**Radio-controlled tracked tiller for drainage ditches**

**Who and why**
- A contractor digs shallow ditches in orchards and greenhouses.
- Walking behind a tiller is slow, and unsafe under low branches.
- The contractor runs the whole fleet and repairs it with its own mechanics.

**What it does**
- Travels and digs under radio control, with nobody on or behind it.
- Cuts a ditch at least 200 mm wide and 240 mm deep, in several passes if need be, and throws the soil to both sides.
- Accepts digging sets of up to 25 kg.
- Travels at 2 km/h or more and climbs 20 degrees.

**Limits**
- Width 1,050 mm, height 900 mm with the tool fully raised, length 2,100 mm.
- Mass 450 kg; mean ground pressure 20 kPa.
- Peak loads: 240 N m at the digging tool, 290 N m at each track's drive wheel, 100 N on any hand control.

**Must fit**
- The rubber tracks in the contractor's store: 150 mm wide, 60 mm pitch, 36 links.
- The fleet's 24 V electrical spares.

**Environment and safety**
- Wet soil, stones and baling twine. No mains supply on site.
- Emergency stop to ISO 13850. A lost radio signal must also stop travel and digging.

**Repairs**
- Each cutting part can be replaced singly, at the field edge, with ordinary spanners.

**Business**
- 400 machines a year.
- Works cost under 4,500 dollars.
- The maker is a farm-machinery workshop. Special tooling must pay for itself within one year's run, and skilled welders are scarce.

The designer's answer:

**What the tracks settle**

The stocked track fixes the scale: 36 links of 60 mm make a loop of 2,160 mm. Laid as a flat oval with an 11-tooth sprocket at one end, it would put about (2,160 - π x 84 - π x 105) / 2 = 783 mm on the ground. I raise the sprocket into a triangle instead. That leaves 767 mm between the end rollers, so it costs 16 mm, and it lifts the drive shaft to 274 mm, out of the mud. At the 450 kg limit the mean pressure is 4,415 N / (2 x 150 x 767 mm) = 19 kPa. Wheels wouldn't come near that.

On a 20 degree slope the weight pulls back with 1,510 N, and I allow 415 N for rolling. Shared by two sprockets of 105 mm pitch radius, that is 101 N m each. A 1 kW motor at 3,000 r/min through a 50:1 gearbox gives 146 N m rated and 290 N m peak. At 60 r/min the track runs 39.6 m/min, or 2.4 km/h.

**One engine, two kinds of power**

To throw soil clear I want about 8 m/s at the blade tips, which is 352 r/min at 217 mm radius. At 240 N m that is 8.8 kW. A battery machine would need some 18 kWh for two hours, and the site has no mains, so I take a stock 8.6 kW diesel. It gives 8.6 kW / 36.9 rad/s = 233 N m there, about 210 after losses, so 240 N m is a peak that the drive must bear, not a torque that it holds.

The tracks are electric. Steering by radio is then only two speed signals, where hydrostatic drive needs pumps, motors and a cooler that the cost aim won't carry. The rotor is different: 8.6 kW at 24 V is 358 A. It gets a mechanical drive, and a 100 A generator on the same engine feeds the tracks. Its 2.8 kW is a third of the engine's power. I accept that, because the machine creeps while it ditches.

The engine's starter runs on 24 V from the same two batteries. A 12 V starter would want a third battery and a charging coil, outside the fleet's spares. At 1.2 kW and half efficiency the starter takes 2.4 kW, or 120 A at 20 V, and the batteries are rated for 270 A in the cold. It shares the generator's lead and its 150 A fuse.

**Reaching down without hitting the frame**

The rotor hangs on a chain case that swings about the belt-driven input shaft, so lifting doesn't change the belt length. A straight case would be simpler. Lowered by 28 degrees, its lower flange would cross the front of the frame at about 130 mm height, and the front cross tube's top is at 178 mm. With an elbow, the upper leg lies nearly level at full depth and clears that tube by about 50 mm. The rotor's axis then sits 54 mm below ground and the tips 271 mm.

The case runs down the middle. On one side it would have to fit inside the cut at that side, or drag on uncut soil. In the middle it is 48 mm wide, and the inner blades pass it by under 5 mm. They leave a ridge of 57 mm, free on both sides, for the case's flange to split. At full depth the flange reaches only 142 mm down; a second pass, 60 mm to one side, cuts what still stands below. The outer blades reach 116.5 mm from the middle, so one pass is 233 mm wide and the finished ditch 293 mm.

From engine to rotor the ratio is 2.5 in the belts, 18/14 in a duplex chain, 70/22 in the gears and 1 in the last chain: 10.23. A second gear pair, 72/20, gives 13% more torque for hard soil. At 240 N m the last chain pulls 240 / 0.045 = 5.3 kN; ISO 606 asks 60 kN of a 16B. With all the torque on one hub, the 27 mm hexagon sees about 65 MPa around its tapped hole, of some 370 at which tempered 42CrMo4 yields in shear. The gears carry 2.7 kN on 14 mm of face at module 2.5. That is 78 MPa before the form factor and about 220 MPa with it, so they are case-hardened 16MnCr5, good for some 430.

The lift cylinder has a 40 mm bore and a 25 mm rod. It raises the tool by pulling: 766 mm² at 100 bar is 7.7 kN. Its shortest lever about the pivot, at full depth, is 179 mm, so it gives 1,370 N m less friction. Case and hood weigh about 61 kg. With a 25 kg digging set, and all of it counted at the rotor, the need is 86 x 9.81 x 0.671 = 566 N m.

**Shapes for a welding shop**

The frame is sawn 40 x 40 x 4 tube in S235. If the whole machine rests on one track and two of its stubs, each stub takes 2.2 kN at 128 mm, about 50 MPa. Covers, deck, guards, towers and track plates are laser-cut, and folded where they need a flange, which spares welds and dies.

The chain case is the exception. Welded from strips it would have metres of oil-tight seam. Two shallow halves drawn from 3 mm DC01 need simple dies but only a bolted flange with a gasket. Bosses are welded in, and their bearing seats bored afterwards from the two dowel holes, because welding pulls them out of line. The gearbox housing has bosses, lugs and bearing seats in one body, so it is sand cast in grey iron with 5 mm walls and 1.5 degrees of draft. I expect its pattern to pay for itself at 400 a year.

Blades are 6 mm 42CrMo4, bent and then hardened, each in a slot with one M10 bolt. The slot takes the torque and the bolt only clamps. Track sprockets are cut from 15 mm wear plate.

Engine, clutch, generator, gear motors, hydraulics, belts, chains and bearings are bought from stock. The clutch brakes the rotor when its current fails, and the gear motors have spring brakes. Key switch and stop button lie in series in the control board's supply. Either one drops the contactor, closes the brakes and shuts off the fuel.

**Wires, hoses and the order of work**

The controllers, switchgear and power pack sit on one deck, wired on the bench and lowered onto the rails. Most of the cables that cross it run through grommets. Two hoses cross the open bay with slack for the whole lift, and the one beside the belts is clipped to their guard.

The frame is welded first. Then come gear motors, rollers, tracks and outer plates; engine, generator and its belt; clutch and batteries. The tool is built separately and dropped in with its towers on four bolts. Cylinder, tool belts, deck, hood, blades and covers follow. The generator belt has to go on before the clutch, whose fork closes the way, so changing that belt means drawing the clutch off.

**Against the brief**

- Ditch: met on geometry with the second pass, 293 mm wide (200 asked) and 271 mm deep (240). How well the soil clears to both sides, and the ridge breaks in hard soil, is to be tested.
- Digging sets of 25 kg: met, 566 N m against 1,370.
- Speed: met, 2.4 km/h against 2. Slope: met on drive torque, 101 N m against 146; grip and engine lubrication are to be tested.
- Width: met, 940 mm of 1,050 over the axle ends. Length: met, 1,890 mm of 2,100. Height: met, about 795 mm of 900 at the hood's peaks with the tool fully raised.
- Mass: about 400 kg of 450 by estimate, to be weighed. That gives a mean pressure of 17 kPa of 20.
- 240 N m at the rotor: the last chain, the hexagon and the gear teeth carry it by the sums above; keys, welds and bearings are to be proved on test. The belts are meant to slip first, so where they slip is to be tested. The clutch holds to 110 x 10.23 = 1,125 N m at the rotor in high gear and 1,273 in low, so the belts' limit has to be worked out, and a torque limiter added if the drive can't bear it.
- 290 N m at a sprocket: the hub key is the tightest place I find, 19.3 kN on 42 x 3 mm, or 153 MPa. To be proved on test. The track wraps just 57 degrees of the sprocket, under two teeth: the tension that keeps it from jumping has to be worked out.
- 100 N on a hand control: at the gear lever's tip it gives 92 MPa in the 12 mm rod, 156 mm away. The lever's one-bolt foot and the bought switches are to be tested.
- Stocked tracks: met. 24 V spares: met for drives, clutch, hydraulics, controls and the engine's starter, on voltage; the types are to be checked with the contractor. The batteries can give the starter its 120 A; how cold the engine still starts is to be tested.
- Emergency stop: to be tested against ISO 13850, which asks at least performance level c; that of the single circuit has to be worked out first. Lost signal: to be tested, once the board has its program.
- Single cutting parts: met, one bolt per blade, with 15 mm spanners.
- Wet soil, stones and twine: the rotor's seals sit behind cups; their life, and the blades' on stones, is to be tested.
- Cost: not costed, nor is the payback of the case's dies and the housing's pattern. Both need quotes before release, and the skilled welding hours need counting. The shared engine, stock units, sawn tube and folded sheet serve it.

The weak spots are my own trades. Full travel and full digging can't be had together. The tracks have no suspension. I estimate about 180 MPa in the 3 mm case wall around the pivot when the machine steers with the rotor buried, against some 210 MPa that DC01 usually bears and only 140 MPa that its standard lets a designer count on, so that goes on test first. A case torn there could let a turning rotor loose, so before release the wall must also be reinforced to stay under 140 MPa, with a margin for fatigue. That need is missed. Behind the pivot the flat wall ends 4 mm outside the trunnion's foot, so a plate laid on it could just move the bending into the rounded edge. How to lead the load from the foot to the flange, and how many turns the welds then last, has to be worked out. The model doesn't have this reinforcement. The case breathes through a 2 mm hole into the gearbox, and on a steep climb with the tool down some oil can pass through it. Both levels need checking after such work. How much passes, and whether the hole must move, is still to be worked out.

design.py (build123d, millimetres) builds the pieces and their assembly, and ends with product, the parts list, where each made piece names the folder of its shop programs. Its other words: bodies: what moves as one, the first standing still; joins: how the copies of a body hold; joints: a tree, each at 0 in the pose drawn; holds_by: the pair that keeps a setting, or hand, or load; loops: pins that close a linkage; couples: gears, screws, belts and cables; followers: pushed along until they touch; cables: drawn only; order: each copy with the way it comes from, and how far; show: about six seconds of the product at work; along: threaded on before the wire is fixed; digs: goes into the ground; yearly: how many are made in a year; spec: the ratings, loads, sizes and flows of such a product; drives: what moves each axis; tools: tool points with their payload; unit: two parts of one bought reducer or screw. Part 1 of 4:

FILE: design.py
"""Remote-controlled tracked tiller with its ditching set, tool raised. The tool end is the front (-x); left is -y."""
import math

from build123d import *


LEFT, RIGHT = SIDES = (-1, 1)
UP = (Align.CENTER, Align.CENTER, Align.MIN)
DOWN = (Align.CENTER, Align.CENTER, Align.MAX)
OVER, TO_FRONT, TO_REAR = Rot(180, 0, 0), Rot(0, -90, 0), Rot(0, 90, 0)  # turn a piece's z down, forward, back
CLEAR = {5: 5.5, 6: 6.6, 8: 9, 10: 11, 12: 13, 16: 17}  # clearance holes by thread
PITCH = {3: 0.5, 4: 0.7, 5: 0.8, 6: 1, 8: 1.25, 10: 1.5, 12: 1.75, 16: 2}
LEAD_IN = 0.6  # chamfer on turned edges
TIGHT = 0.01  # seats of the bearing rings that turn: the tool's shafts this much over, the rollers' bores this much under
EASY = 0.015  # the rings that stand still slide on: the tool's bores are this much over (H7), the roller axles this much under (g6)
SLIP = 0.04  # keyed seats: the shaft is this much under
WELD_GAP = 0.3  # a laser-cut hole over the boss that is welded into it
END_FLOAT = 0.5  # of the shafts between their bearing seats, and of each circlip on a pin
CLINCH, INSERT = 8.7, 16  # holes for M6 clinch nuts in sheet, and for M10 sleeve nuts through tubes

# Track units; points are (x, z)
TRACK_Y, TRACK_W, TRACK_LINKS, LINK = 373, 150, 36, 60
BAND_T, CORD, LUG_H = 14, 9, 13  # the cords lie CORD from the band's inner face
LUG = [(9, -17), (24, -19), (30, -9), (52, -13), (58, -7), (74, -9), (74, 8), (50, 10), (45, 4), (29, 8), (24, 15), (9, 13)]  # across, along
HORN_Y, HORN_W, HORN_L, HORN_H = 11, 11, 24, 22  # guide horns
TOOTH_HOLE = (35, 19)
ROLLER_D, RIM_T, RIM_Y = 150, 15, 25
AXLE_Z = ROLLER_D / 2 + BAND_T + LUG_H
AXLES = [(x, AXLE_Z) for x in (-12, 245, 495, 755)]
SPROCKET, SPROCKET_TEETH, SPROCKET_T = (478, 274), 11, 15
SPROCKET_R = SPROCKET_TEETH * LINK / (2 * math.pi)
TIE, TIE_D = (341, 227), 22
PLATE_T, PLATE_GAP, PLATE_LIP = 5, 130, 24
PLATE = [(-38, 57), (790, 57), (790, 150), (507, 336), (455, 336), (-24, 168), (-38, 156)]
PLATE_Y = TRACK_Y - PLATE_GAP / 2 - PLATE_T  # inboard face of the inner plate
WINDOWS, WINDOW, WIDE_WINDOW = (141, 319, 629), (141, 42, 48), ((476, 180), 134, 46)
PLATE_HOLE = (610, 228)
UNIT_BOLTS = 70  # bolt square of a UCF205 bearing unit
TAKE_UP, YOKE_T, YOKE_L, ROD_AT, ROD_L = (10, 22), 6, 72, 30, 130  # TAKE_UP: the front axle's travel to tighten and to slacken
TENSION_LUG_X = 114

# Frame
TUBE, TUBE_WALL, TUBE_R = 40, 4, 6
RAIL_Y, FRAME_Z, FRAME_X = 225, 158, (-50, 929)
FRAME_TOP, FRAME_LOW = FRAME_Z + TUBE / 2, FRAME_Z - TUBE / 2
CROSS_X = (FRAME_X[0] + TUBE / 2, 150, 376, FRAME_X[1] - TUBE / 2)
STUB_X = (50, *CROSS_X[1:3], 650)
FLOOR_X, FLOOR_W, FLOOR_T, SOCKET_WAY = (165, 900), 460, 5, 25  # SOCKET_WAY: up through the engine bearers to the bolts
APRON_T, APRON_W, APRON_Z, APRON_BOLT_Y, APRON_NOTCH = 3, 486, (135, 292), 57, ((40, 246), (10, 222))
POST, POST_WALL, POST_Y, POST_X = 30, 2, RAIL_Y, (40, 574)
FOOT_T, FOOT_BOLT = 5, 32
DECK_T, DECK_Z, DECK_X, DECK_LIP = 3, 456, (22, 592), 32
DECK_TOP = DECK_Z + DECK_T
BAY, ENGINE_BAY = (170, 200), (490, -95, 205)  # cut-outs of the deck

# Body
SKIN_T, BODY_Y = 2, 365  # BODY_Y: inner face of the side panels
DECK_Y, LAP_PLAY = BODY_Y - 0.6, 3  # the front cover drops over the deck and the rear cover's lap with this room a side
FRONT = [(0, 281), (0, 488), (86, 597), (592, 674)]
ARCH = [(577, 615), (577, 425), (381, 425), (27, 281)]
SIDE_BOLTS, ARM_BOLT = [(x, 442) for x in (51, 302, 561)], (17, 325)
OPENING = [(232, 0), (232, 50), (192, 105)]  # y, and distance up the chamfer
SWITCH_Y, SWITCH_UP = 289, 62
TOP_VENT = (55, 150, 55, 225)  # from and to along the top, from and to across it
SLANT_X, SLANT_PITCH, SLANT_W, SLANT_LEAN = 96, 70, 18, 31
SLANT_FOOT, SLANT_RISE, SLANT_LENGTHS = 461, 10, (56, 56, 100, 100, 100, 100)
LEVEL_SLOTS, LEVEL_SLOT = [(108, 398), (108, 369)], (94, 9)
REAR = [(600, 667), (703, 664), (1018, 447), (1018, 280), (FRAME_X[1] + SKIN_T, 209)]
REAR_ARCH = [(885, 209), (640, 376), (579, 428), (579, 615), (592, 660)]
REAR_LAP, LAP_BOLT, LAP_Y, TAIL_Y = 36, 17, (-322, 0, 322), (-150, 150)
UPPER_SLOTS, LOWER_SLOTS, SLOT_PITCH, SLOT_W = (634, 479, (80, 70, 60, 50)), (795, 384, (52, 61, 70, 79)), 50, 9
OVAL = ((846, 493), 60, 86)
FILLER, FILLER_HOLE = (650, 60), (84, 140)  # x, y of the fuel cap, and the hand hole over it
AERIAL = (403, -145)  # along the top, and across it

# Tool: shafts, chains and gears
PIVOT, ROTOR, LIFT = (90, 320), (-578, 252), (-9, 28)  # LIFT: raised and lowered, from end to end of the cylinder
CHAIN_10B = dict(pitch=15.875, roller=10.16, inner=9.65, wide=36.2, plate=14.7, tooth=9, rows=(-8.3, 8.3))  # ISO 606 10B-2
CHAIN_16B = dict(pitch=25.4, roller=15.88, inner=17.02, wide=36.1, plate=21, tooth=16.2, rows=(0,))  # ISO 606 16B-1
UPPER_TEETH, UPPER_LINKS, UPPER_C = (18, 14), 54, 300  # both centres are over 1 mm short of a taut chain
LOWER_TEETH, LOWER_LINKS, LOWER_C = (11, 11), 42, 392.5
LEAF_T, LEAF_W, LEAF_R, LEAF_SPAN, LEAF_TAIL, LEAF_ANGLE, LEAF_FREE = 1, 41, 100, 200, 22, 9, 28  # a leaf spring on each slack run; LEAF_FREE: bent so much further than it sits
LEAF_PIN, LEAF_PIN_L, UPPER_CROWN, LOWER_CROWN = 8, 40, 150, 165  # each crown's place along the run, from the gearbox
MODULE, HIGH, LOW, BACKLASH = 2.5, (22, 70), (20, 72), 0.2
LOW_SHIFT = 0.6  # profile shift in modules, out on the low pinion and in on its wheel: the pinion has a full rim over its keyway
POINT, POINT_ROOF, POINT_FROM = 2.6, 120, 1.2  # the teeth's entering ends are roofed by a V this deep and of this angle in each gap, from this far above the root
GEAR_C = MODULE * sum(HIGH) / 2
WHEEL_W, PINION_W, FORK_T, FORK_GAP, FORK_SEAT, SHIFT = 14, 16, 18, 18.5, 42, 34
CLUSTER_BORE, WHEEL_BORE, WHEEL_HUB, KEY_PLAY = 28, 35, 56, 0.07  # KEY_PLAY: the cluster slides on its key (D10)
COLLAR_Y, SPROCKET_L, BEARING_Y = -26.5, 49, 30  # where the sprockets' hubs begin, their length, inner face of the case bearings
GEARS_Y, BOX_BEARING_Y = 35, 125
CLUSTER_L = 2 * PINION_W + FORK_GAP
GEARS_END = GEARS_Y + CLUSTER_L + SHIFT
RAIL_D, RAIL_BACK, DETENT_Y, GUIDE_SPAN, RAIL_SEAL = 14, 72, -47, (6, 55), (20, 3.5)
CASE_T, CASE_Y = 3, 24  # CASE_Y: outer face of each half
GASKET_T = 0.5  # hard oil-proof jointing, which doesn't creep under the bolts
CASE_R = dict(pivot=52, pinion=64, wheel=62, rotor=61, throat=240)  # inside
CASE_FLANGE, CASE_BOLT_LINE, CASE_CORNER, CASE_ROOT = 27, 17, 5, 4
CASE_BOLT_STEPS, CASE_BOLT_FROM, CASE_DOWEL_STEPS = 20, 0.1, (1.5, 11.6)  # round the flange
BOX_PLATE_T, BOX_R, BOX_WALL, BOX_DEEP, BOX_DRAFT, BOX_LUG = 10, (98, 22), 5, 90, 1.5, (11, 10)
BOX_SEALS, SEAL_W = ((30, 47), (40, 55)), 7  # on the pinion shaft and on the wheel shaft: they keep the gear oil out of the case
CASE_VENT, CASE_VENT_UP = 2, 31  # behind the high gear, above both oil levels: the case breathes through the gearbox's breather
DOWEL, PLUG, PLUG_PITCH, SOCKET_D, SOCKET_L = 6, 16, 1.5, 26, 12
BOX_Y = CASE_Y + BOX_PLATE_T + GASKET_T
TRUNNION_Y, TRUNNION_D, TOWER_Y, TOWER_T, TOWER_FOOT, TOWER_BOLT_Y = 62, 40, 70, 6, 44, 97
TRUNNION_FOOT = (86, 9)  # it spreads the tool's side load over the case wall
SLEEVE_D = 32
MAST, ANCHOR, PIN_D = (-187, 586), (130, 511), 20
RAM_CLOSED, RAM_STROKE, RAM_TUBE, RAM_ROD, RAM_BORE = 295, 125, 46, 25, 40

# Gear lever
LEVER_Y, LEVER_LEAN, LEVER_ARM, LEVER_FRONT, LEVER_PIN, LEVER_TUBE = -84, 10, 69, 122, 12, 17
BAR, BAR_T, BAR_SPAN, BAR_BOLT, TAB_T = (30, 20), 3, (-16, 90), 26, 6
LEVER_ROD, ROD_BEND, ROD_OUT, GRIP = 12, 26, 150, (24, 85)

# Rotor and hood
HEX, HUB_D, HUB_Y, HUB_L, HUB_RECESS = 27, 52, 59, 48, (37, 17)  # the end screw lies in the recess
BOSS_NOSE, HUB_CUP, MUD_SEAL = 66, (74, 68, 10), (55, 11)  # the hub's cup turns over the boss's nose, and keeps soil and twine from the seal
FIRST_BLADE, OUTER_Y, INNER_Y = 14, 82, 67  # y of the blades' roots
BLADE_SEATS = (OUTER_Y, INNER_Y, OUTER_Y, INNER_Y, OUTER_Y)  # five to a turn
STAGGER = {LEFT: 0, RIGHT: -60}  # the right hub sits one flat on, so that the blades strike in turn
BLADE_W, BLADE_T, BLADE_ROOT, BLADE_BOLT, BLADE_R = 28, 6, 33, 49, 18
CRANK_AT, SWEEP_R, SWEEP, TIP_W, TIP_R, TIP_RUN = 68, 44, 56, 37, 72, 8
OUTER_BLADE = dict(crank=40, run=20, tip=67)  # its tip cuts the ditch wider than hubs, bolts and nose
INNER_BLADE = dict(crank=55, run=25, tip=48)  # it cuts to 5 mm from the case, whose leg crosses the blades' circle
BEVEL, BEVEL_LAND = 30, 1.5
SEAT_W, SEAT_T, SEAT_END, SEAT_NECK = 44, 15, 67, 29
HOOD_T, PEAK, HOOD_SLOPE = 2.5, (-587, 691), 50.5
HOOD = [(102, 34), (-6, 220, 10), (8, 234, 10), (170, 222, 150), (240, 178, 50), (247, 134, 5), (300, 118, 400), (490, 92)]  # down the hood, across
NOSE_AT, NOSE_R, NOSE_ANGLE, HOOD_SLOT, HOOD_BOLT = 170, 1000, 17.8, (128, 33, 26, 9), (27, 200)
HOOD_STUD = (100, 75)  # welded behind the hood centre
RIB_H, RIB_Y, RIB_SPAN, RIB_NOTCHES = 35, (95, 64), (184, 206, 446, 472), (214, 450)
CREASE, WING_SLOPE, DIHEDRAL = (-660, 602), 35, 28
WING_L, WING_W, WING_NOTCH, WING_LIP, WING_TAB = 448, 251, (246, 27), 46, 34
FLAP_ANGLE, FLAP, FLAP_HOLE = 30, [(0, 27), (14, 27, 20), (168, -44, 14), (136, 238, 24), (0, 240)], (30, 42)
WEB = [(-672, 540), (-629, 358, 10), (-650, 330, 8), (-628, 303, 8), (-457, 449)]
WEB_BOLTS = [(along, 85) for along in (10, 130, 176)]  # along the lower leg from the rotor, and across it
SPINE_T, SPINE_SPAN = 6, (140, 450)  # behind the nose, and on the wing bolts beside the right web
SPINE = [(-826, 314, 4), (-768, 384, 200), (-724, 446, 200), (-684, 497, 20), (-654, 504, 12), (-621, 360, 10), (-644, 328, 8), (-626, 305, 8), (-478, 431, 14), (-510, 472, 20)]
WING_WINDOW = ((365, 132), 148, 116)  # the gearbox's belly and its drain plug stand through the right wing

# Engine bay and electrics
CRANK, ENGINE_Y, ENGINE_FEET = (745, FRAME_LOW + 155), -60, [(x, y) for x in (-105, 105) for y in (20, 150)]
BELT = (12.7, 10, 2.75)  # XPA: width, height, pitch line below the top
TOOL_PULLEYS, TOOL_BELT_L, TOOL_BELT_Y = (100, 250), 1900, (-133, -148)
GEN_PULLEYS, GEN_BELT_C, GEN_BELT_Y = (160, 100), 244, -76
PULLEY_Y, PULLEY_W = -123, 35
TENSIONER, TENSIONER_ARM, IDLER_D = (664, 362), 90, 100  # its pivot, so far forward that the clutch draws off past it; the idler runs on the back of the slack runs
STAY_T, STAY_Y, STAY_H = 8, (-116, -86), 60  # it keeps the clutch's coil from turning
GEN_Z, GEN_Y, GEN_FEET, GEN_FOOT_T = FRAME_LOW + 90, -56, [(x, y) for x in (-72, 72) for y in (35, 125)], 18
GEN_SLIDE = 25  # each way along x, to fit and tighten its belt
BATTERY, BATTERY_Y = (181, 77, 167), (-55, 22)
BATTERY_X = (CROSS_X[1] + CROSS_X[2]) / 2
CLAMP_T, CLAMP_W, CLAMP_BOLT_L, MAT_T = 8, 30, 190, 3
DRIVE_Y, MOTOR_D = 238, 110  # middle plane of the gear motors
PACK = (245, 25)  # x, y of the power pack's manifold
CONTROLLER, CONTROLLER_AT, CONTROLLER_BOLTS = (170, 100, 50), (410, 300), 180
BOX, BOX_AT = (130, 200, 70), (405, -10)
BOARD, BOARD_HOLES, BOARD_OFF, BOARD_Z = (100, 120), (90, 70), -25, 10
TERMINALS_X, TERMINALS_Y = (-36, -15, 12, 34), 53
GLAND_X, GLAND_Z, RECEIVER = (-45, -15, 15, 45), 32, ((0, 62), (50, 30, 14))
BREAKER_AT, CONTACTOR_AT, BUS_AT, FUSE_AT, SWITCHGEAR_BOLTS = (150, -270), (265, -215), (530, -190), (150, -335), 76
CLIP_AT, CLIP_Y, CLIP_Z = 34, (-150, 0, 150), 5  # cable clips under the top
GROMMET, GROMMETS = 30, [(510, -125), (235, -270), (235, 270), (195, -94)]
GUARD, GUARD_Y = [(-48, FRAME_TOP + 4), (-48, 376), (27, DECK_TOP + SKIN_T), (200, DECK_TOP + SKIN_T)], (-188, -118)
BACK_T, BACK_Y, SKIRT_Y, GUARD_END, GUARD_LIP = 3, -TOWER_Y - TOWER_FOOT, -180, 390, 18  # fixed walls on both sides of the belts, and under them, far in under the deck
HOSE_CLIP = (152, 446)
GUARD_EAR, GUARD_BOLTS = (110, -228), [(128, -214), (186, -140)]  # the guard lies on the deck, and lifts out


# ---------------------------------------------------------------- geometry

def cos(a):
    return math.cos(math.radians(a))


def sin(a):
    return math.sin(math.radians(a))


def tan(a):
    return math.tan(math.radians(a))


def polar(p, r, a):
    return (p[0] + r * cos(a), p[1] + r * sin(a))


def heading(p, q):
    return math.degrees(math.atan2(q[1] - p[1], q[0] - p[0]))


def minus(p, q):
    return (p[0] - q[0], p[1] - q[1])


def square(p, side):
    return [(p[0] + i * side / 2, p[1] + j * side / 2) for i in SIDES for j in SIDES]


def outline(points):
    """A face through (x, y) corners; a third number rounds that corner."""
    edges, marks = [], []
    for before, p, after in zip([points[-1], *points], points, [*points[1:], points[0]]):
        corner = Vector(*p[:2])
        u, v = (Vector(*before[:2]) - corner).normalized(), (Vector(*after[:2]) - corner).normalized()
        if len(p) > 2:
            half = u.get_angle(v) / 2
            a, b = corner + u * (p[2] / tan(half)), corner + v * (p[2] / tan(half))
            edges.append(Edge.make_three_point_arc(a, corner + (u + v).normalized() * (p[2] / sin(half) - p[2]), b))
        marks.append((a, b) if len(p) > 2 else (corner, corner))
    edges += [Edge.make_line(a[1], b[0]) for a, b in zip(marks, [*marks[1:], marks[0]]) if (a[1] - b[0]).length > 1e-6]
    face = Face(Wire(edges))
    return face if face.normal_at().Z > 0 else -face


def laps(rings):
    """For a band laid anticlockwise round (centre, radius) circles: each circle with the angle at which the band meets it, and the angle that it turns there."""
    normals = [heading(c, d) - math.degrees(math.acos((r - s) / math.dist(c, d))) for (c, r), (d, s) in zip(rings, [*rings[1:], rings[0]])]
    return [(c, r, a, (b - a) % 360 if r > 0 else -((a - b) % 360)) for (c, r), a, b in zip(rings, [normals[-1], *normals], normals)]


def runs(rings):
    """The straight runs of that band, from each circle to the next."""
    arcs = laps(rings)
    return [(polar(c, r, a + turn), polar(d, s, b)) for (c, r, a, turn), (d, s, b, _) in zip(arcs, [*arcs[1:], arcs[0]])]


def wrap(circles, grow=0):
    """The face inside a band laid anticlockwise round (centre, radius) circles; a negative radius is a hollow."""
    rings = [(c, r + grow) for c, r in circles]
    arcs = [Edge.make_three_point_arc(*[polar(c, r, a + turn * k / 2) for k in range(3)]) for c, r, a, turn in laps(rings)]
    return Face(Wire([edge for arc, run in zip(arcs, runs(rings)) for edge in (arc, Edge.make_line(*run))]))


def take_up(length, wanted, slack, tight):
    """Where a tensioner comes to rest between two places: its band's length is then the one wanted."""
    for _ in range(40):
        middle = (slack + tight) / 2
        slack, tight = (middle, tight) if length(middle) < wanted else (slack, middle)
    return slack


def strip(points, t, r):
    """The section of a folded strip: the sheet lies t to the right of the points, with inside radius r."""
    ways = [heading(p, q) for p, q in zip(points, points[1:])]
    face, back = [points[0]], [polar(points[0], t, ways[0] - 90)]
    for p, a, b in zip(points[1:], ways, ways[1:]):
        turn = (b - a + 180) % 360 - 180
        face.append((*p, r + t * (turn < 0)))
        back.append((*polar(p, t / cos(turn / 2), a + turn / 2 - 90), r + t * (turn > 0)))
    return outline([*face, points[-1], polar(points[-1], t, ways[-1] - 90), *back[::-1]])


def flange(plane, a, b, angle, shape, t, r=None, inset=(0, 0)):
    """Folds a flange onto the sheet being built, which lies on plane to the right of the edge from a to b.
    shape is the flange's outline, x along the edge and y away from it; a positive angle folds up. Gives the flange's plane."""
    r, length = r or t, math.dist(a, b)
    start = plane.from_local_coords(a)
    edge = Plane(start, x_dir=plane.from_local_coords(b) - start, z_dir=plane.z_dir)
    back = (r + t * (angle > 0)) * tan(abs(angle) / 2)
    add(Solid.make_box(length + 2 * t, 2 * back + t, t, Plane(edge.location * Pos(-t, -back))), mode=Mode.SUBTRACT)
    x0, x1 = inset[0], length - inset[1]
    section = Face(Wire.make_polygon([(x0, -back, 0), (x1, -back, 0), (x1, -back, t), (x0, -back, t)]))
    bend = Solid.revolve(section, abs(angle), Axis((0, -back, t + r if angle > 0 else -r), (math.copysign(1, angle), 0, 0)))
    leaf = Plane(edge.location * Rot(angle, 0, 0))
    flat = Solid.extrude(shape, (0, 0, t)) & Solid.make_box(4000, 2000, t, Plane((-2000, back, 0)))
    add([bend.moved(edge.location), flat.moved(leaf.location)])
    return leaf


def lip(length, high, r=4):
    """The outline of a plain flange with round corners."""
    return outline([(0, 0), (length, 0), (length, high, r), (0, high, r)])


def turned(start, outside, inside=(), chamfer=LEAD_IN):
    """Half the section of a turned piece on Plane.XZ, from z = start; steps are (diameter, z where it ends). Edges are chamfered."""
    def side(steps):
        return [(d / 2, z) for (d, end), begin in zip(steps, [start, *(s[1] for s in steps)]) for z in (begin, end)]
    corners, points = side(outside) + side(inside or [(0, outside[-1][1])])[::-1], []
    for o, p, q in zip([corners[-1], *corners], corners, [*corners[1:], corners[0]]):
        size = min(chamfer, 0.45 * math.dist(o, p), 0.45 * math.dist(p, q))
        proud = p[0] > 0 and 0 < min(chamfer, LEAD_IN) <= size and (heading(p, q) - heading(o, p)) % 360 < 180
        points += [polar(p, size, heading(p, o)), polar(p, size, heading(p, q))] if proud else [p]
    return Plane.XZ * outline(points)


def across(p, y, side=LEFT, spin=0):
    """The place at (x, z) = p and y whose own z points to that side; spin turns it anticlockwise as seen from the left."""
    return Location((p[0], y, p[1]), (-90 * side, 0, -side * spin))


def slope(p, q):
    """The outer face of the cover from p to q: x runs along it, y across, z out of it."""
    return Plane((p[0], 0, p[1]), x_dir=(q[0] - p[0], 0, q[1] - p[1]), z_dir=(p[1] - q[1], 0, q[0] - p[0]))


# Places that follow from the sizes
UPPER_LEG = UPPER_C + GEAR_C
SPAN = math.dist(PIVOT, ROTOR)
LEG = heading(PIVOT, ROTOR) - math.degrees(math.acos((SPAN**2 + UPPER_LEG**2 - LOWER_C**2) / (2 * SPAN * UPPER_LEG)))
PINION, WHEEL, RAIL = (polar(PIVOT, r, LEG) for r in (UPPER_C, UPPER_LEG, UPPER_C - RAIL_BACK))
LOWER_LEG = heading(ROTOR, WHEEL)
WEB_HOLES = [polar(polar(ROTOR, along, LOWER_LEG), off, LOWER_LEG + 90) for along, off in WEB_BOLTS]
THROAT = polar(polar(PIVOT, 213, LEG), 308, LEG + 90)  # centre of the hollow under the elbow
CASE = [(PIVOT, CASE_R["pivot"]), (PINION, CASE_R["pinion"]), (WHEEL, CASE_R["wheel"]), (ROTOR, CASE_R["rotor"]), (THROAT, -CASE_R["throat"])]
CASE_RIM = [(c, r + CASE_FLANGE) for c, r in CASE]
CASE_RIM[3:3] = [(WEB_HOLES[2], 17), (WEB_HOLES[0], 17)]
SOCKETS = [polar(polar(p, along, way), off, way + 90) for p, way, along, off in ((PIVOT, LEG, 140, -34), (PIVOT, LEG, 140, 20), (ROTOR, LOWER_LEG, 48, -40))]  # filler, level, drain
BOX_INSIDE = [(WHEEL, BOX_R[0]), (RAIL, BOX_R[1])]
BOX_LUGS = [polar(WHEEL, BOX_R[0] + 17, LEG + a) for a in (-97, -20, 55, 118)] + [polar(RAIL, BOX_R[1] + 17, LEG + a) for a in (125, -125)]
BOX_DOWELS = [polar(WHEEL, BOX_R[0] + 11, LEG + 18), polar(RAIL, BOX_R[1] + 11, LEG + 180)]
GENERATOR = (CRANK[0] - math.sqrt(GEN_BELT_C**2 - (CRANK[1] - GEN_Z) ** 2), GEN_Z)
ROCKER = polar(RAIL, LEVER_ARM, 90 - LEVER_LEAN)
LEVER = Location(Plane((ROCKER[0], LEVER_Y, ROCKER[1]), x_dir=(0, -1, 0), z_dir=(-cos(LEVER_LEAN), 0, sin(LEVER_LEAN))))  # z forward along its pin, y up
CHAMFER_FACE, TOP_FACE = slope(*FRONT[1:3]), slope(*FRONT[2:4])
TOP_L = math.dist(*FRONT[2:4])
HOOD_FACE = Plane((PEAK[0], 0, PEAK[1]), x_dir=(-cos(HOOD_SLOPE), 0, -sin(HOOD_SLOPE)), z_dir=(-sin(HOOD_SLOPE), 0, cos(HOOD_SLOPE)))
RAM_ANGLE = heading(MAST, ANCHOR)
RAM = Location((MAST[0], 0, MAST[1]), (0, -RAM_ANGLE, 0))
RAM_SWING = -3  # on the tool, as that goes down
SCALLOP = [(polar(polar(MAST, along, RAM_ANGLE + RAM_SWING), 34, RAM_ANGLE + RAM_SWING + 90), 60) for along in (10, 90)]  # in the case's flange, under the cylinder
BOX_FRAME = across(WHEEL, BOX_Y, RIGHT, LEG + 180)  # the gearbox housing: x toward the pivot
LUG_AT = (-10.5, LEVER_FRONT + 6.5)  # the lever's two lugs, along its pin
WEB_Y = GASKET_T / 2 + CASE_T + HOOD_T  # outer face of each wing's web


def lug_foot(along):
    return polar(ROCKER, along + 3, 180 - LEVER_LEAN)


CHEEK = [(lug_foot(LUG_AT[0]), 20), (MAST, 23), (lug_foot(LUG_AT[1]), 22)]


# ---------------------------------------------------------------- body

def make_front_cover():
    with BuildPart() as cover:
        extrude(Plane.XZ * strip(FRONT, SKIN_T, SKIN_T), BODY_Y, both=True)
        with Locations((0, 0, FRONT[1][1] + SKIN_T)):  # the open bay
            Box(20, 2 * OPENING[0][0], 300, align=DOWN, mode=Mode.SUBTRACT)
        edge = [(up, y, 6) for y, up in OPENING[1:]]
        bay = outline([(0, OPENING[0][0]), *edge, *[(up, -y, r) for up, y, r in edge[::-1]], (0, -OPENING[0][0])])
        extrude(CHAMFER_FACE * bay, 5, both=True, mode=Mode.SUBTRACT)
        with BuildSketch(CHAMFER_FACE):
            with Locations([(SWITCH_UP, s * SWITCH_Y) for s in SIDES]):
                Circle(22.3 / 2)  # panel hole of a 22 mm switch to IEC 60947-5-1, with its notch
                Rectangle(24.1 - 22.3 / 2, 3.2, align=(Align.MIN, Align.CENTER))
        extrude(amount=-SKIN_T, mode=Mode.SUBTRACT)
        x0, x1, y0, y1 = TOP_VENT
        with BuildSketch(TOP_FACE):
            with Locations([((x0 + x1) / 2, s * (y0 + y1) / 2) for s in SIDES]):
                RectangleRounded(x1 - x0, y1 - y0, 25)
            with Locations([(TOP_L - LAP_BOLT, y) for y in LAP_Y]):
                Circle(CLEAR[6] / 2)
            with Locations(AERIAL):
                Circle(CLEAR[12] / 2)
        extrude(amount=-SKIN_T, mode=Mode.SUBTRACT)
    return cover.part


def make_front_side():
    with BuildPart() as side:
        with BuildSketch():
            add(outline([FRONT[0], *[(*p, 2 * SKIN_T) for p in FRONT[1:3]], FRONT[3], *ARCH[:2], *[(*p, 10) for p in ARCH[2:]]]))
            for k, length in enumerate(SLANT_LENGTHS):
                foot = (SLANT_X + k * SLANT_PITCH, SLANT_FOOT + k * SLANT_RISE)
                ends = (foot, polar(foot, length, 90 - SLANT_LEAN))
                add(outline([(p[0] + s * SLANT_W / 2, p[1], 2) for p, s in zip((*ends, *ends[::-1]), (1, 1, -1, -1))]), mode=Mode.SUBTRACT)
            with Locations(LEVEL_SLOTS):
                RectangleRounded(*LEVEL_SLOT, 2, mode=Mode.SUBTRACT)
            with Locations(*SIDE_BOLTS, ARM_BOLT):
                Circle(CLEAR[6] / 2, mode=Mode.SUBTRACT)
        extrude(amount=SKIN_T)
    return side.part


def make_rear_cover():
    lap = [TOP_FACE.from_local_coords((TOP_L - back, 0, -SKIN_T)) for back in (REAR_LAP, -6)]
    tail = (REAR[-1][0], FRAME_LOW)
    with BuildPart() as cover:  # its lap lies under the front cover, its tail on the rear cross tube
        extrude(Plane.XZ * strip([*[(p.X, p.Z) for p in lap], *REAR[1:], tail], SKIN_T, SKIN_T), BODY_Y, both=True)
        with Locations(TOP_FACE), Locations([(TOP_L + 1, s * BODY_Y) for s in SIDES]):
            Box(REAR_LAP + 5, 2 * LAP_PLAY, 20, align=(Align.MAX, Align.CENTER, Align.CENTER), mode=Mode.SUBTRACT)
        with Locations(TOP_FACE.offset(-SKIN_T)), Locations([(TOP_L - LAP_BOLT, y) for y in LAP_Y]):
            Hole(CLINCH / 2, 5)
        with Locations([Location((tail[0], y, FRAME_Z), (0, 90, 0)) for y in TAIL_Y]):
            Hole(CLEAR[10] / 2, 5)
        with BuildSketch(slope((lap[1].X, lap[1].Z), REAR[1])):
            with Locations((FILLER[0] - lap[1].X, FILLER[1])):
                RectangleRounded(*FILLER_HOLE, 30)
        extrude(amount=-SKIN_T, mode=Mode.SUBTRACT)
        with BuildSketch(slope(*REAR[2:4])):
            with Locations((math.dist(*REAR[2:4]) / 2, 0)), GridLocations(0, SLOT_PITCH, 1, 11):
                SlotOverall(100, SLOT_W)  # cooling air
        extrude(amount=-SKIN_T, mode=Mode.SUBTRACT)
    return cover.part


def make_rear_side():
    with BuildPart() as side:
        with BuildSketch():
            add(outline([(REAR[0][0], REAR[0][1] + 6, 6), *[(*p, 2 * SKIN_T) for p in REAR[1:]], *[(*p, 6) for p in REAR_ARCH]]))
            for (x, z, lengths), way in ((UPPER_SLOTS, 1), (LOWER_SLOTS, -1)):
                for k, length in enumerate(lengths):
                    with Locations((x + k * SLOT_PITCH, z + way * length / 2)):
                        SlotOverall(length, SLOT_W, rotation=90, mode=Mode.SUBTRACT)
            with Locations(OVAL[0]):
                SlotOverall(OVAL[2], OVAL[1], rotation=90, mode=Mode.SUBTRACT)
        extrude(amount=SKIN_T)
    return side.part


def make_apron():
    w, (z0, z1), ((notch_y, notch_z), (slit_y, slit_z)) = APRON_W / 2, APRON_Z, APRON_NOTCH
    notch = [(notch_y, z1, 6), (notch_y, notch_z, 6), (slit_y, notch_z, 6), (slit_y, slit_z, 6)]  # clears the lowered case and its flange
    half = [(w, z0, 3), (w, z1 - 14, 3), (w - 20, z1, 3), *notch]
    with BuildPart() as apron:
        with BuildSketch():
            add(outline([*half, *[(-y, z, r) for y, z, r in half[::-1]]]))
            with Locations([(s * APRON_BOLT_Y, FRAME_Z) for s in SIDES]):
                Circle(CLEAR[10] / 2, mode=Mode.SUBTRACT)
        extrude(amount=APRON_T)
    return apron.part


# ---------------------------------------------------------------- track units

def track_stations(phase=0):
    """Places on the band's inner face, one a link from the top of the sprocket: x along the track, z outward."""
    wheels = [(SPROCKET, SPROCKET_R), (AXLES[0], ROLLER_D / 2 + CORD), (AXLES[-1], ROLLER_D / 2 + CORD)]
    cords = wrap(wheels).outer_wire()
    top = cords.param_at_point(polar(SPROCKET, SPROCKET_R, 90))
    for k in range(TRACK_LINKS):
        at = (top + (k + phase) / TRACK_LINKS) % 1
        point, way = cords.position_at(at), cords.tangent_at(at)
        out = way.cross(Vector(0, 0, 1))
        out = out if out.dot(point - Vector(SPROCKET[0], AXLE_Z + 20)) > 0 else -out
        yield Location(Plane(point - out * CORD, x_dir=Vector(0, 0, 1).cross(out), z_dir=out))


def make_track():
    """Rubber track 150 x 60 x 36 as it lies on its wheels; z runs across it."""
    wheels = [(SPROCKET, SPROCKET_R - CORD), (AXLES[0], ROLLER_D / 2), (AXLES[-1], ROLLER_D / 2)]
    with BuildPart() as lug:
        extrude(Plane.XY.offset(BAND_T - 4) * outline([(along, y) for y, along in LUG]), LUG_H + 4)
        shoulder = [(TRACK_W / 2 - 22, BAND_T + LUG_H), (TRACK_W / 2, BAND_T + 4), (TRACK_W / 2, BAND_T + LUG_H)]
        extrude(Plane.YZ * outline(shoulder), LINK / 2, both=True, mode=Mode.SUBTRACT)
    with BuildPart() as horns:
        for s in SIDES:
            horn = outline([(-HORN_L / 2, 3), (HORN_L / 2, 3), (HORN_L / 4, -HORN_H), (-HORN_L / 4, -HORN_H)])
            extrude(Plane.XZ.offset(s * (HORN_Y + HORN_W / 2)) * horn, HORN_W / 2, both=True)
    with BuildPart() as track:
        with BuildSketch():
            add(wrap(wheels, BAND_T))
            add(wrap(wheels), mode=Mode.SUBTRACT)
        extrude(amount=TRACK_W / 2, both=True)
        with Locations(*track_stations(0.25), *[at * Rot(0, 0, 180) for at in track_stations(0.75)]):  # staggered lugs
            add(lug.part)
        extrude(wrap(wheels, BAND_T + LUG_H), TRACK_W, both=True, mode=Mode.INTERSECT)
        with Locations(*track_stations(0.5)):
            add(horns.part)
        with Locations(*track_stations()):
            Box(*TOOTH_HOLE, 2 * BAND_T + 1, mode=Mode.SUBTRACT)
    return track.part


def track_plate(corners, centre_hole):
    with BuildSketch() as plate:
        add(outline(corners))
        with Locations(AXLES[1:]):
            Circle(16.5 / 2, mode=Mode.SUBTRACT)
        with Locations((AXLES[0][0] + (TAKE_UP[1] - TAKE_UP[0]) / 2, AXLE_Z)):
            SlotCenterToCenter(sum(TAKE_UP), 16.5, mode=Mode.SUBTRACT)
        with Locations(TIE):
            Circle(12.5 / 2, mode=Mode.SUBTRACT)
        with Locations(SPROCKET):
            Circle(centre_hole / 2, mode=Mode.SUBTRACT)
        with Locations(square(SPROCKET, UNIT_BOLTS)):
            Circle(CLEAR[10] / 2, mode=Mode.SUBTRACT)
    return plate.sketch


def make_inner_plate():
    with BuildPart() as plate:
        extrude(track_plate([(*p, 8) for p in PLATE], 50), PLATE_T, dir=(0, 0, 1))
    return plate.part


def make_left_outer_plate():
    z, w, h = WINDOW
    with BuildPart() as plate:
        with BuildSketch():
            add(track_plate([*PLATE[:2], *[(*p, 8) for p in PLATE[2:]]], 46))
            with Locations([(x, z) for x in WINDOWS]):
                RectangleRounded(w, h, 5, mode=Mode.SUBTRACT)
            with Locations(WIDE_WINDOW[0]):
                RectangleRounded(*WIDE_WINDOW[1:], 5, mode=Mode.SUBTRACT)
            with Locations(PLATE_HOLE):
                Circle(6, mode=Mode.SUBTRACT)
        extrude(amount=PLATE_T)
        flange(Plane.XY, PLATE[1], PLATE[0], 90, lip(math.dist(*PLATE[:2]), PLATE_LIP), PLATE_T)
    return plate.part


def make_right_outer_plate():
    with BuildPart() as plate:
        add(mirror(make_left_outer_plate(), Plane.XY, mode=Mode.PRIVATE))
    return plate.part


# ---------------------------------------------------------------- hood and rotor

def make_hood_centre():
    """Built on its outer face: x runs down the hood from the peaks."""
    with BuildPart() as hood:
        with BuildSketch(Plane.XZ):
            with Locations((NOSE_AT, 0)):
                Rectangle(NOSE_AT + 20, HOOD_T, align=Align.MAX)
        extrude(amount=240, both=True)
        revolve(hood.faces().sort_by(Axis.X)[-1], Axis((NOSE_AT, 0, -NOSE_R), (0, 1, 0)), NOSE_ANGLE)
        plan = outline([*HOOD, *[(p[0], -p[1], *p[2:]) for p in HOOD[::-1]]])
        extrude(plan, 80, both=True, mode=Mode.INTERSECT)
        x, y, length, wide = HOOD_SLOT
        with BuildSketch():
            with Locations([(x, s * y) for s in SIDES]):
                SlotOverall(length, wide)
            with Locations([(HOOD_BOLT[0], s * HOOD_BOLT[1]) for s in SIDES]):
                Circle(CLEAR[8] / 2)
        extrude(amount=-HOOD_T, mode=Mode.SUBTRACT)
    return hood.part


RIB_TOE = math.degrees(math.atan((RIB_Y[0] - RIB_Y[1]) / (RIB_SPAN[3] - RIB_SPAN[0])))  # the ribs close in toward the tip


def make_nose_rib():
    def at(x, high):
        return ((x - RIB_SPAN[0]) / cos(RIB_TOE), math.sqrt((NOSE_R + high) ** 2 - (x - NOSE_AT) ** 2) - NOSE_R)
    foot, top_start, top_end, toe = RIB_SPAN
    with BuildPart() as rib:
        with BuildSketch():
            with BuildLine():
                ThreePointArc(at(foot, 0), at((foot + toe) / 2, 0), at(toe, 0))
                Line(at(toe, 0), at(top_end, RIB_H))
                ThreePointArc(at(top_end, RIB_H), at((foot + toe) / 2, RIB_H), at(top_start, RIB_H))
                Line(at(top_start, RIB_H), at(foot, 0))
            make_face()
            with Locations([at(x, 0) for x in RIB_NOTCHES]):
                Circle(4, mode=Mode.SUBTRACT)
        extrude(amount=HOOD_T / 2, both=True)
    return rib.part


def make_hood_spine():
    def behind(x):
        p = HOOD_FACE.from_local_coords((x, 0, math.sqrt((NOSE_R - HOOD_T) ** 2 - max(x - NOSE_AT, 0) ** 2) - NOSE_R))
        return (p.X, p.Z)
    top, toe = SPINE_SPAN
    with BuildPart() as spine:
        with BuildSketch():
            add(outline([behind(top), behind(NOSE_AT), behind(toe), *SPINE]))
            with BuildLine():
                ThreePointArc(behind(NOSE_AT), behind((NOSE_AT + toe) / 2), behind(toe))
                Line(behind(toe), behind(NOSE_AT))
            make_face()
            with Locations(WEB_HOLES):
                Circle(12 / 2, mode=Mode.SUBTRACT)  # room to set the hood
        extrude(amount=SPINE_T)
    return spine.part


HOOD_AT = Pos(CREASE[0], 0, CREASE[1])
WING_WAY, WING_UP = Vector(cos(WING_SLOPE), 0, -sin(WING_SLOPE)), Vector(sin(WING_SLOPE), 0, cos(WING_SLOPE))
WING = Plane((0, WEB_Y, 0), x_dir=WING_WAY, z_dir=WING_UP * cos(DIHEDRAL) - Vector(0, sin(DIHEDRAL), 0))  # underside of the right wing: x back, y outward


def wing():
    """The right wing about the front end of its crease, with web, front tab, outer lip and rear flap."""
    def on(plane, point):
        return tuple(plane.to_local_coords(Vector(point) - HOOD_AT.position))[:2]

    behind, normal = HOOD_FACE.offset(-2 * HOOD_T), HOOD_FACE.z_dir

    def front(y):  # the wing's front edge follows the hood centre
        return ((behind.origin - HOOD_AT.position - WING.from_local_coords((0, y))).dot(normal) / WING_WAY.dot(normal), y)

    notch_x, notch_y = WING_NOTCH
    web_from, tab_from, tab_to, lip_from, lip_to = 22, front(50), front(WING_W - 9), 24, WING_L - 14
    with BuildPart() as part:
        with BuildSketch(WING):
            add(outline([(web_from, 0), (notch_x, 0), (notch_x, notch_y, 6), (WING_L, notch_y), (WING_L, FLAP[-1][1]), (lip_to, FLAP[-1][1]), (lip_to, WING_W),
                         (lip_from, WING_W), (lip_from, tab_to[1]), tab_to, tab_from, (web_from, tab_from[1])]))
        extrude(amount=HOOD_T)
        fold = 90 - DIHEDRAL
        web = Plane(WING.location * Pos(notch_x, 0) * Rot(0, 0, 180) * Rot(-fold, 0, 0))
        corners = [(*on(web, (p[0], WEB_Y, p[1])), *p[2:]) for p in WEB]
        flange(WING, (notch_x, 0), (web_from, 0), -fold, outline([(0, 0), (notch_x - web_from, 0), (notch_x - web_from, 20), *corners, (0, 20)]), HOOD_T)
        with Locations(web.offset(HOOD_T)), Locations([on(web, (x, WEB_Y, z)) for x, z in WEB_HOLES]):
            Hole(CLEAR[10] / 2, HOOD_T)
        length = math.dist(tab_from, tab_to)
        tab = flange(WING, tab_from, tab_to, -WING.z_dir.get_angle(normal), outline([(0, 0), (length, 0), (length, 8), (length - 12, WING_TAB, 5), (0, WING_TAB, 5)]), HOOD_T)
        with Locations(tab.offset(HOOD_T)), Locations([on(tab, HOOD_FACE.from_local_coords((x, -y))) for x, y in (HOOD_BOLT, HOOD_STUD)]):
            Hole(10 / 2, HOOD_T)  # room to set the hood
        length = lip_to - lip_from
        flange(WING, (lip_from, WING_W), (lip_to, WING_W), -105, outline([(0, 0), (length, 0), (length, WING_LIP, 3), (14, WING_LIP, 30), (0, 8)]), HOOD_T)
        wide = FLAP[-1][1]
        flap = flange(WING, (WING_L, wide), (WING_L, notch_y), -FLAP_ANGLE, outline([(wide - p[1], p[0], *p[2:]) for p in FLAP]), HOOD_T)
        with Locations(flap.offset(HOOD_T)), Locations((wide - FLAP_HOLE[1], FLAP_HOLE[0])):
            Hole(6.5, HOOD_T)
    return part.part


def make_right_wing():
    with BuildPart() as part:
        add(wing())
        with BuildSketch(WING):
            with Locations(WING_WINDOW[0]):
                RectangleRounded(*WING_WINDOW[1:], 12)
        extrude(amount=HOOD_T, mode=Mode.SUBTRACT)
    return part.part


def make_left_wing():
    with BuildPart() as part:
        add(mirror(wing(), Plane.XZ, mode=Mode.PRIVATE))
    return part.part


def blade_path(form):
    """The blade's stretches from its root: (place, length) for a straight, (place, axis, angle) for a bend. At each place x runs on and z = 0 is the inner face."""
    place, stretches = Pos(BLADE_ROOT, 0, 0), []
    inward, outward = Axis((0, 0, -BLADE_R), (0, 1, 0)), Axis((0, 0, BLADE_T + BLADE_R), (0, -1, 0))
    sweep_axis, tip_axis = Axis((0, SWEEP_R, 0), (0, 0, 1)), Axis((0, 0, BLADE_T + TIP_R), (0, -1, 0))
    for step in ((CRANK_AT - BLADE_ROOT,), (inward, form["crank"]), (form["run"],), (outward, form["crank"]), (4,), (sweep_axis, SWEEP), (4,), (tip_axis, form["tip"]), (TIP_RUN,)):
        stretches.append((place, *step))
        place = place * (Pos(step[0], 0, 0) if len(step) == 1 else Pos(step[0].position) * Location((0, 0, 0), tuple(step[0].direction), step[1]) * Pos(-step[0].position))
    return stretches


SWEEP_STRETCH, BEVEL_W = 5, (BLADE_T - BEVEL_LAND) / tan(BEVEL)


def blade(form, side, ground=True):
    """x is radial, and the blade sweeps back toward y (left) or -y (right). Its leading edge is bevelled from the sweep to the end of the tip, which steps out behind."""
    lead = -BLADE_W / 2
    with BuildPart() as part:
        for k, (place, *step) in enumerate(blade_path(form)):
            trail = lead + (TIP_W if k > SWEEP_STRETCH else BLADE_W)
            edge = [(lead, BLADE_T - BEVEL_LAND), (lead + BEVEL_W, 0)] if ground and k >= SWEEP_STRETCH else [(lead, 0)]
            section = Plane.YZ * outline([*edge, (trail, 0), (trail, BLADE_T), (lead, BLADE_T)])
            add((Solid.extrude(section, (step[0], 0, 0)) if len(step) == 1 else Solid.revolve(section, step[1], step[0])).moved(place))
        with Locations((BLADE_BOLT, 0, BLADE_T)):
            Hole(10.5 / 2, BLADE_T)
        if side == RIGHT:
            mirror(about=Plane.XZ, mode=Mode.REPLACE)
    return part.part


def make_left_blade():
    return blade(OUTER_BLADE, LEFT)


def make_right_blade():
    return blade(OUTER_BLADE, RIGHT)


def make_left_inner_blade():
    return blade(INNER_BLADE, LEFT)


def make_right_inner_blade():
    return blade(INNER_BLADE, RIGHT)


def make_blade_seat():
    root = HUB_D / 2
    half = [(SEAT_END, SEAT_W / 2, 3), (BLADE_ROOT + 2, SEAT_W / 2, 3), (root - 5, SEAT_NECK / 2)]
    with BuildPart() as seat:
        with BuildSketch():
            add(outline([*half, *[(p[0], -p[1], *p[2:]) for p in half[::-1]]]))
            Circle(root, mode=Mode.SUBTRACT)
            with Locations((BLADE_BOLT, 0)):
                Circle(CLEAR[10] / 2, mode=Mode.SUBTRACT)
        extrude(amount=SEAT_T)
        Box(4 * SEAT_END, BLADE_W + 0.4, BLADE_T, align=UP, mode=Mode.SUBTRACT)  # the blade lies in this slot
    return seat.part


def rotor_hub_blank():
    (cup, cup_bore, cup_l), (recess, sunk) = HUB_CUP, HUB_RECESS
    with BuildPart() as hub:
        revolve(turned(-cup_l, [(cup, 4), (HUB_D, HUB_L)], [(cup_bore, 0), (HEX + 0.3, HUB_L - sunk), (recess, HUB_L)], 1), Axis.Z)
    return hub.part


def make_rotor_hub():
    with BuildPart() as hub:
        add(rotor_hub_blank())
        with BuildSketch():
            RegularPolygon((HEX + 0.3) / 2, 6, major_radius=False)
        extrude(amount=HUB_L, mode=Mode.SUBTRACT)
    return hub.part


# ---------------------------------------------------------------- chain case

def case_shape(grow, top, corner, base, root):
    """The drawn pan of a case half on a plate: walls grow outside the inner outline, floor at top, plate up to base."""
    with BuildPart() as pan:
        extrude(wrap(CASE, grow), top, dir=(0, 0, 1))
        fillet(pan.edges().group_by(Axis.Z)[-1], corner)
        extrude(Plane.XY.offset(-20) * wrap(CASE, 70), base + 20, dir=(0, 0, 1))
        fillet(pan.faces().filter_by(Axis.Z).sort_by(Axis.Z)[1].inner_wires()[0].edges(), root)
    return pan.part


def case_outside():
    return case_shape(CASE_T, CASE_Y, CASE_CORNER + CASE_T, GASKET_T / 2 + CASE_T, CASE_ROOT)


def case_inside():
    return case_shape(0, CASE_Y - CASE_T, CASE_CORNER, GASKET_T / 2, CASE_ROOT + CASE_T)


def on_flange(step):
    return tuple(round(v) for v in wrap(CASE, CASE_BOLT_LINE).outer_wire().position_at(step / CASE_BOLT_STEPS))[:2]


def case_bolts():
    """Evenly round the flange, but for where the wings' webs and the mast lie over it."""
    covers = [outline(WEB), wrap(CHEEK), wrap(SCALLOP)]
    spots = [on_flange(k + CASE_BOLT_FROM) for k in range(CASE_BOLT_STEPS)]
    return [p for p in spots if min(cover.distance_to(Vector(p)) for cover in covers) > 11]


CASE_BOLTS, CASE_DOWELS = case_bolts(), [on_flange(k + CASE_BOLT_FROM) for k in CASE_DOWEL_STEPS]
NUT_COLLAR = 10.5  # hole for a DIN 929 M8 weld nut


def case_rim():
    with BuildSketch() as rim:
        add(wrap(CASE_RIM))
        add(wrap(SCALLOP), mode=Mode.SUBTRACT)
    return rim.sketch


SPIGOT, BOSS_D = dict(boss=70, trunnion=62, rail=26, socket=22), 82


def flange_holes(side):
    return [(p, CLEAR[8] if side == LEFT else NUT_COLLAR) for p in CASE_BOLTS] + [(p, CLEAR[10]) for p in WEB_HOLES]


def boss_holes(side):
    spots = dict(boss=(ROTOR, PINION, WHEEL), trunnion=[PIVOT], rail=[RAIL], socket=SOCKETS if side == RIGHT else [])
    return [(p, SPIGOT[name] + WELD_GAP) for name in spots for p in spots[name]]


def dowel_hole(side):
    """Tight on the left, sliding on the right."""
    return DOWEL + 0.02 * side

def case_half(side):
    """Every bearing seat is bored after welding, from the two dowel holes."""
    with BuildPart() as half:
        add(case_outside())
        add(case_inside(), mode=Mode.SUBTRACT)
        extrude(case_rim(), CASE_Y + 1, dir=(0, 0, 1), mode=Mode.INTERSECT)
        with BuildSketch():
            for p, d in flange_holes(side) + boss_holes(side) + [(p, dowel_hole(side)) for p in CASE_DOWELS]:
                with Locations(p):
                    Circle(d / 2)
        extrude(amount=CASE_Y, mode=Mode.SUBTRACT)
        if side == RIGHT:
            mirror(about=Plane.XY, mode=Mode.REPLACE)
    return half.part


def make_left_case_half():
    return case_half(LEFT)


def make_right_case_half():
    return case_half(RIGHT)


def make_case_gasket():
    with BuildPart() as gasket:
        with BuildSketch():
            add(case_rim())
            add(wrap(CASE, CASE_T + CASE_ROOT), mode=Mode.SUBTRACT)
            for p, d in flange_holes(LEFT) + [(p, DOWEL + 0.5) for p in CASE_DOWELS]:
                with Locations(p):
                    Circle(d / 2, mode=Mode.SUBTRACT)
        extrude(amount=GASKET_T)
    return gasket.part


BEARINGS = {"6204": (20, 28.6, 47, 14), "6205": (25, 33.6, 52, 15), "6206": (30, 40.4, 62, 16), "6007": (35, 43.7, 62, 14)}  # bore, over the inner ring, outside, width


def bearing_seat(size):
    """A boss's bore for that bearing, and where it ends."""
    return BEARINGS[size][2] + EASY, BEARING_Y + BEARINGS[size][3] + END_FLOAT / 2


MUD_SEAL_Y, INPUT_SEAL_Y = bearing_seat("6007")[1] + 1.5, bearing_seat("6205")[1] + SEAL_W + 0.5


def make_rotor_boss():
    end = HUB_Y - 2
    with BuildPart() as boss:  # the cassette seal goes in from outside
        revolve(turned(CASE_Y - CASE_T, [(SPIGOT["boss"], CASE_Y), (BOSS_D, HUB_Y - HUB_CUP[2] - 2), (BOSS_NOSE, end)], [bearing_seat("6007"), (50, MUD_SEAL_Y), (MUD_SEAL[0], end)]), Axis.Z)
    return boss.part


def make_trunnion():
    end = TRUNNION_Y + 32
    steps = [(SPIGOT["trunnion"], CASE_Y), (TRUNNION_FOOT[0], CASE_Y + TRUNNION_FOOT[1]), (76, TRUNNION_Y), (TRUNNION_D - 0.1, end)]
    with BuildPart() as trunnion:  # with a seat for a 32 x 45 x 7 seal
        revolve(turned(CASE_Y - CASE_T, steps, [bearing_seat("6205"), (45, INPUT_SEAL_Y), (SLEEVE_D + 1.5, end)]), Axis.Z)
    return trunnion.part


def make_bearing_cup():
    d, floor = bearing_seat("6206")
    with BuildPart() as cup:
        revolve(turned(CASE_Y - CASE_T, [(SPIGOT["boss"], CASE_Y), (BOSS_D, 53)], [(d, floor), (50, floor + 2), (0, 53)]), Axis.Z)
    return cup.part


def plug_socket_blank():
    end = CASE_Y - CASE_T + SOCKET_L
    with BuildPart() as socket:
        revolve(turned(CASE_Y - CASE_T, [(SPIGOT["socket"], CASE_Y), (SOCKET_D, end)], [(PLUG - PLUG_PITCH, end)]), Axis.Z)
    return socket.part


def make_plug_socket():
    with BuildPart() as socket:
        add(plug_socket_blank())
        Cylinder(PLUG / 2, CASE_Y + SOCKET_L, align=UP, mode=Mode.SUBTRACT)
    return socket.part


def leaf_point(x, lift=0):
    """On the chain tensioner's upper face, x from its crown, and lift above it."""
    return polar((x, LEAF_R - (LEAF_R - LEAF_T) / cos(LEAF_ANGLE) + abs(x) * tan(LEAF_ANGLE)), lift, 90 + math.copysign(LEAF_ANGLE, x))


LEAF_PINS = [leaf_point(s * LEAF_SPAN / 2, LEAF_PIN / 2) for s in SIDES]


def make_chain_tensioner():
    """Its crown presses on the chain at the origin; the eye hangs on one pin, and the tail slides under the other."""
    eye = leaf_point(-LEAF_SPAN / 2, LEAF_PIN / 2 + 0.1)
    with BuildPart() as leaf:
        extrude(strip([leaf_point(x) for x in (-LEAF_SPAN / 2, 0, LEAF_SPAN / 2 + LEAF_TAIL)], LEAF_T, LEAF_R - LEAF_T), LEAF_W / 2, both=True)
        revolve(leaf.faces().filter_by(GeomType.PLANE).sort_by(Axis.X)[0], Axis((*eye, 0), (0, 0, -1)), 270)
    return leaf.part


def rail_guide_blank(bore=RAIL_D + 0.1):
    with BuildPart() as guide:
        start, end = GUIDE_SPAN  # its seal sits at the inner end, where the rail's grooves never come
        revolve(turned(start, [(SPIGOT["rail"], CASE_Y), (40, end)], [(RAIL_SEAL[0], start + RAIL_SEAL[1]), (bore, end)]), Axis.Z)
    return guide.part


def make_rail_guide():
    with BuildPart() as guide:
        add(rail_guide_blank())
        with Locations(Location((0, 0, -DETENT_Y), (0, 90, 0))):
            Cylinder(10 / 2, 30, align=UP, mode=Mode.SUBTRACT)  # M10 for the ball plunger
    return guide.part


def make_mast_cheek():
    with BuildPart() as cheek:
        with BuildSketch():
            add(wrap(CHEEK))
            with Locations(PINION, WHEEL):
                Circle(BOSS_D / 2 + 4, mode=Mode.SUBTRACT)  # round the bearing cups
            with Locations(MAST):
                Circle((PIN_D + 0.2) / 2, mode=Mode.SUBTRACT)
        extrude(amount=BOX_PLATE_T)
    return cheek.part


# ---------------------------------------------------------------- gearbox

def ear(p, r, room, grow=0):
    """A lug about p that reaches in to the room's wall."""
    wall = min((c for c, _ in room), key=lambda c: math.dist(c, p))
    return wrap([(p, r), (polar(p, 14, heading(p, wall)), r)], grow)


def box_seat():
    """Where the housing stands on its plate."""
    with BuildSketch() as seat:
        add(wrap(BOX_INSIDE, BOX_WALL + 4))
        for p in BOX_LUGS + BOX_DOWELS:
            add(ear(p, BOX_LUG[0] + 2 * (p in BOX_LUGS), BOX_INSIDE))
    return seat.sketch


def gearbox_plate_blank():
    with BuildPart() as plate:  # its ear is the mast's right cheek
        with BuildSketch():
            add(box_seat())
            add(wrap([(PINION, 50), (MAST, 23), (WHEEL, 50)]))
            for spots, d in (([PINION], BOX_SEALS[0][1] - 1), ([WHEEL], BOX_SEALS[1][1] - 1), ([RAIL], RAIL_D + 0.1), ([MAST], PIN_D + 0.2), (BOX_LUGS, 8), (BOX_DOWELS, dowel_hole(LEFT))):
                with Locations(*spots):
                    Circle(d / 2, mode=Mode.SUBTRACT)
            with Locations(polar(WHEEL, CASE_VENT_UP, 90)):
                Circle(CASE_VENT / 2, mode=Mode.SUBTRACT)
        extrude(amount=BOX_PLATE_T)
    return plate.part


PLATE_SEATS = [(PINION, BOX_SEALS[0][1], SEAL_W), (WHEEL, BOX_SEALS[1][1], SEAL_W), (RAIL, *RAIL_SEAL)]


def make_gearbox_plate():
    with BuildPart() as plate:  # it is the shift rail's second guide
        add(gearbox_plate_blank())
        for p, d, deep in PLATE_SEATS:
            with Locations(p):
                Cylinder(d / 2, deep, align=UP, mode=Mode.SUBTRACT)
    return plate.part


def make_gearbox_gasket():
    with BuildPart() as gasket:
        with BuildSketch():
            add(box_seat())
            add(wrap(BOX_INSIDE), mode=Mode.SUBTRACT)
            for spots, d in ((BOX_LUGS, CLEAR[8]), (BOX_DOWELS, DOWEL + 0.5)):
                with Locations(*spots):
                    Circle(d / 2, mode=Mode.SUBTRACT)
        extrude(amount=GASKET_T)
    return gasket.part


def in_box(p):
    return tuple((BOX_FRAME.inverse() * Pos(p[0], BOX_Y, p[1])).position)[:2]


BOX_ROOM, BOX_SHAFTS = [(in_box(c), r) for c, r in BOX_INSIDE], [in_box(WHEEL), in_box(PINION)]
BOX_PLUGS = [(-24, -48), (57, 38), (20, 73)]  # filler, level, drain
BOX_SEAT_END = BOX_BEARING_Y + 14 + END_FLOAT / 2 - BOX_Y
BOX_TOP = round(BOX_SEAT_END + 7)


def housing_outside(stock=0):
    """The gearbox housing as the pattern gives it, with stock on its joint face and boss tops."""
    base, extra, top = Plane.XY.offset(-stock), stock * tan(BOX_DRAFT), BOX_DEEP + BOX_WALL
    with BuildPart() as housing:
        extrude(base * wrap(BOX_ROOM, BOX_WALL + extra), top + stock, taper=BOX_DRAFT)
        fillet(housing.edges().group_by(Axis.Z)[-1], 8)
        for spots, r in ((BOX_SHAFTS, 32), (BOX_PLUGS, 13)):
            with Locations([(*p, top) for p in spots]):
                Cone(r, r - (BOX_TOP + stock - top) * tan(2 * BOX_DRAFT), BOX_TOP + stock - top, align=UP)
        fillet([edge for wire in housing.faces().filter_by(Axis.Z).sort_by(Axis.Z)[1].inner_wires() for edge in wire.edges()], 3)
        extrude(base * wrap(BOX_ROOM, BOX_WALL + 4 + extra), 8 + stock, taper=BOX_DRAFT)  # joint flange
        fillet(housing.faces().filter_by(Axis.Z).sort_by(Axis.Z)[1].inner_wires()[0].edges(), 2.5)
        for spots, r in ((BOX_LUGS, BOX_LUG[0] + 2), (BOX_DOWELS, BOX_LUG[0])):
            for p in map(in_box, spots):
                extrude(base * ear(p, r, BOX_ROOM, extra), BOX_LUG[1] + 2 + stock, taper=BOX_DRAFT)
    return housing.part


def housing_core(stock=0):
    with BuildPart() as core:
        extrude(Plane.XY.offset(-stock) * wrap(BOX_ROOM, stock * tan(BOX_DRAFT)), BOX_DEEP + stock, taper=BOX_DRAFT)
        fillet(core.edges().group_by(Axis.Z)[-1], 3)
    return core.part


def make_gearbox_housing():
    with BuildPart() as housing:
        add(housing_outside())
        add(housing_core(), mode=Mode.SUBTRACT)
        with Locations(BOX_SHAFTS):
            Cylinder((47 + EASY) / 2, BOX_SEAT_END, align=UP, mode=Mode.SUBTRACT)  # seats for 6204 bearings
            Cylinder(38 / 2, BOX_SEAT_END + 2, align=UP, mode=Mode.SUBTRACT)
        with Locations([(*in_box(p), BOX_LUG[1] + 2) for p in BOX_LUGS]):
            CounterBoreHole(CLEAR[8] / 2, 20 / 2, 2, BOX_LUG[1] + 2)
        with Locations([(*in_box(p), BOX_LUG[1] + 2) for p in BOX_DOWELS]):
            Hole(dowel_hole(RIGHT) / 2, BOX_LUG[1] + 2)
        with Locations([(*p, BOX_TOP) for p in BOX_PLUGS]):
            Hole(PLUG / 2, BOX_TOP - BOX_DEEP)
    return housing.part


def profile_shift(teeth):
    return {LOW[0]: LOW_SHIFT, LOW[1]: -LOW_SHIFT}.get(teeth, 0)


def tip_d(teeth):
    return MODULE * (teeth + 2 + 2 * profile_shift(teeth))


def root_r(teeth):
    return tip_d(teeth) / 2 - 2.25 * MODULE
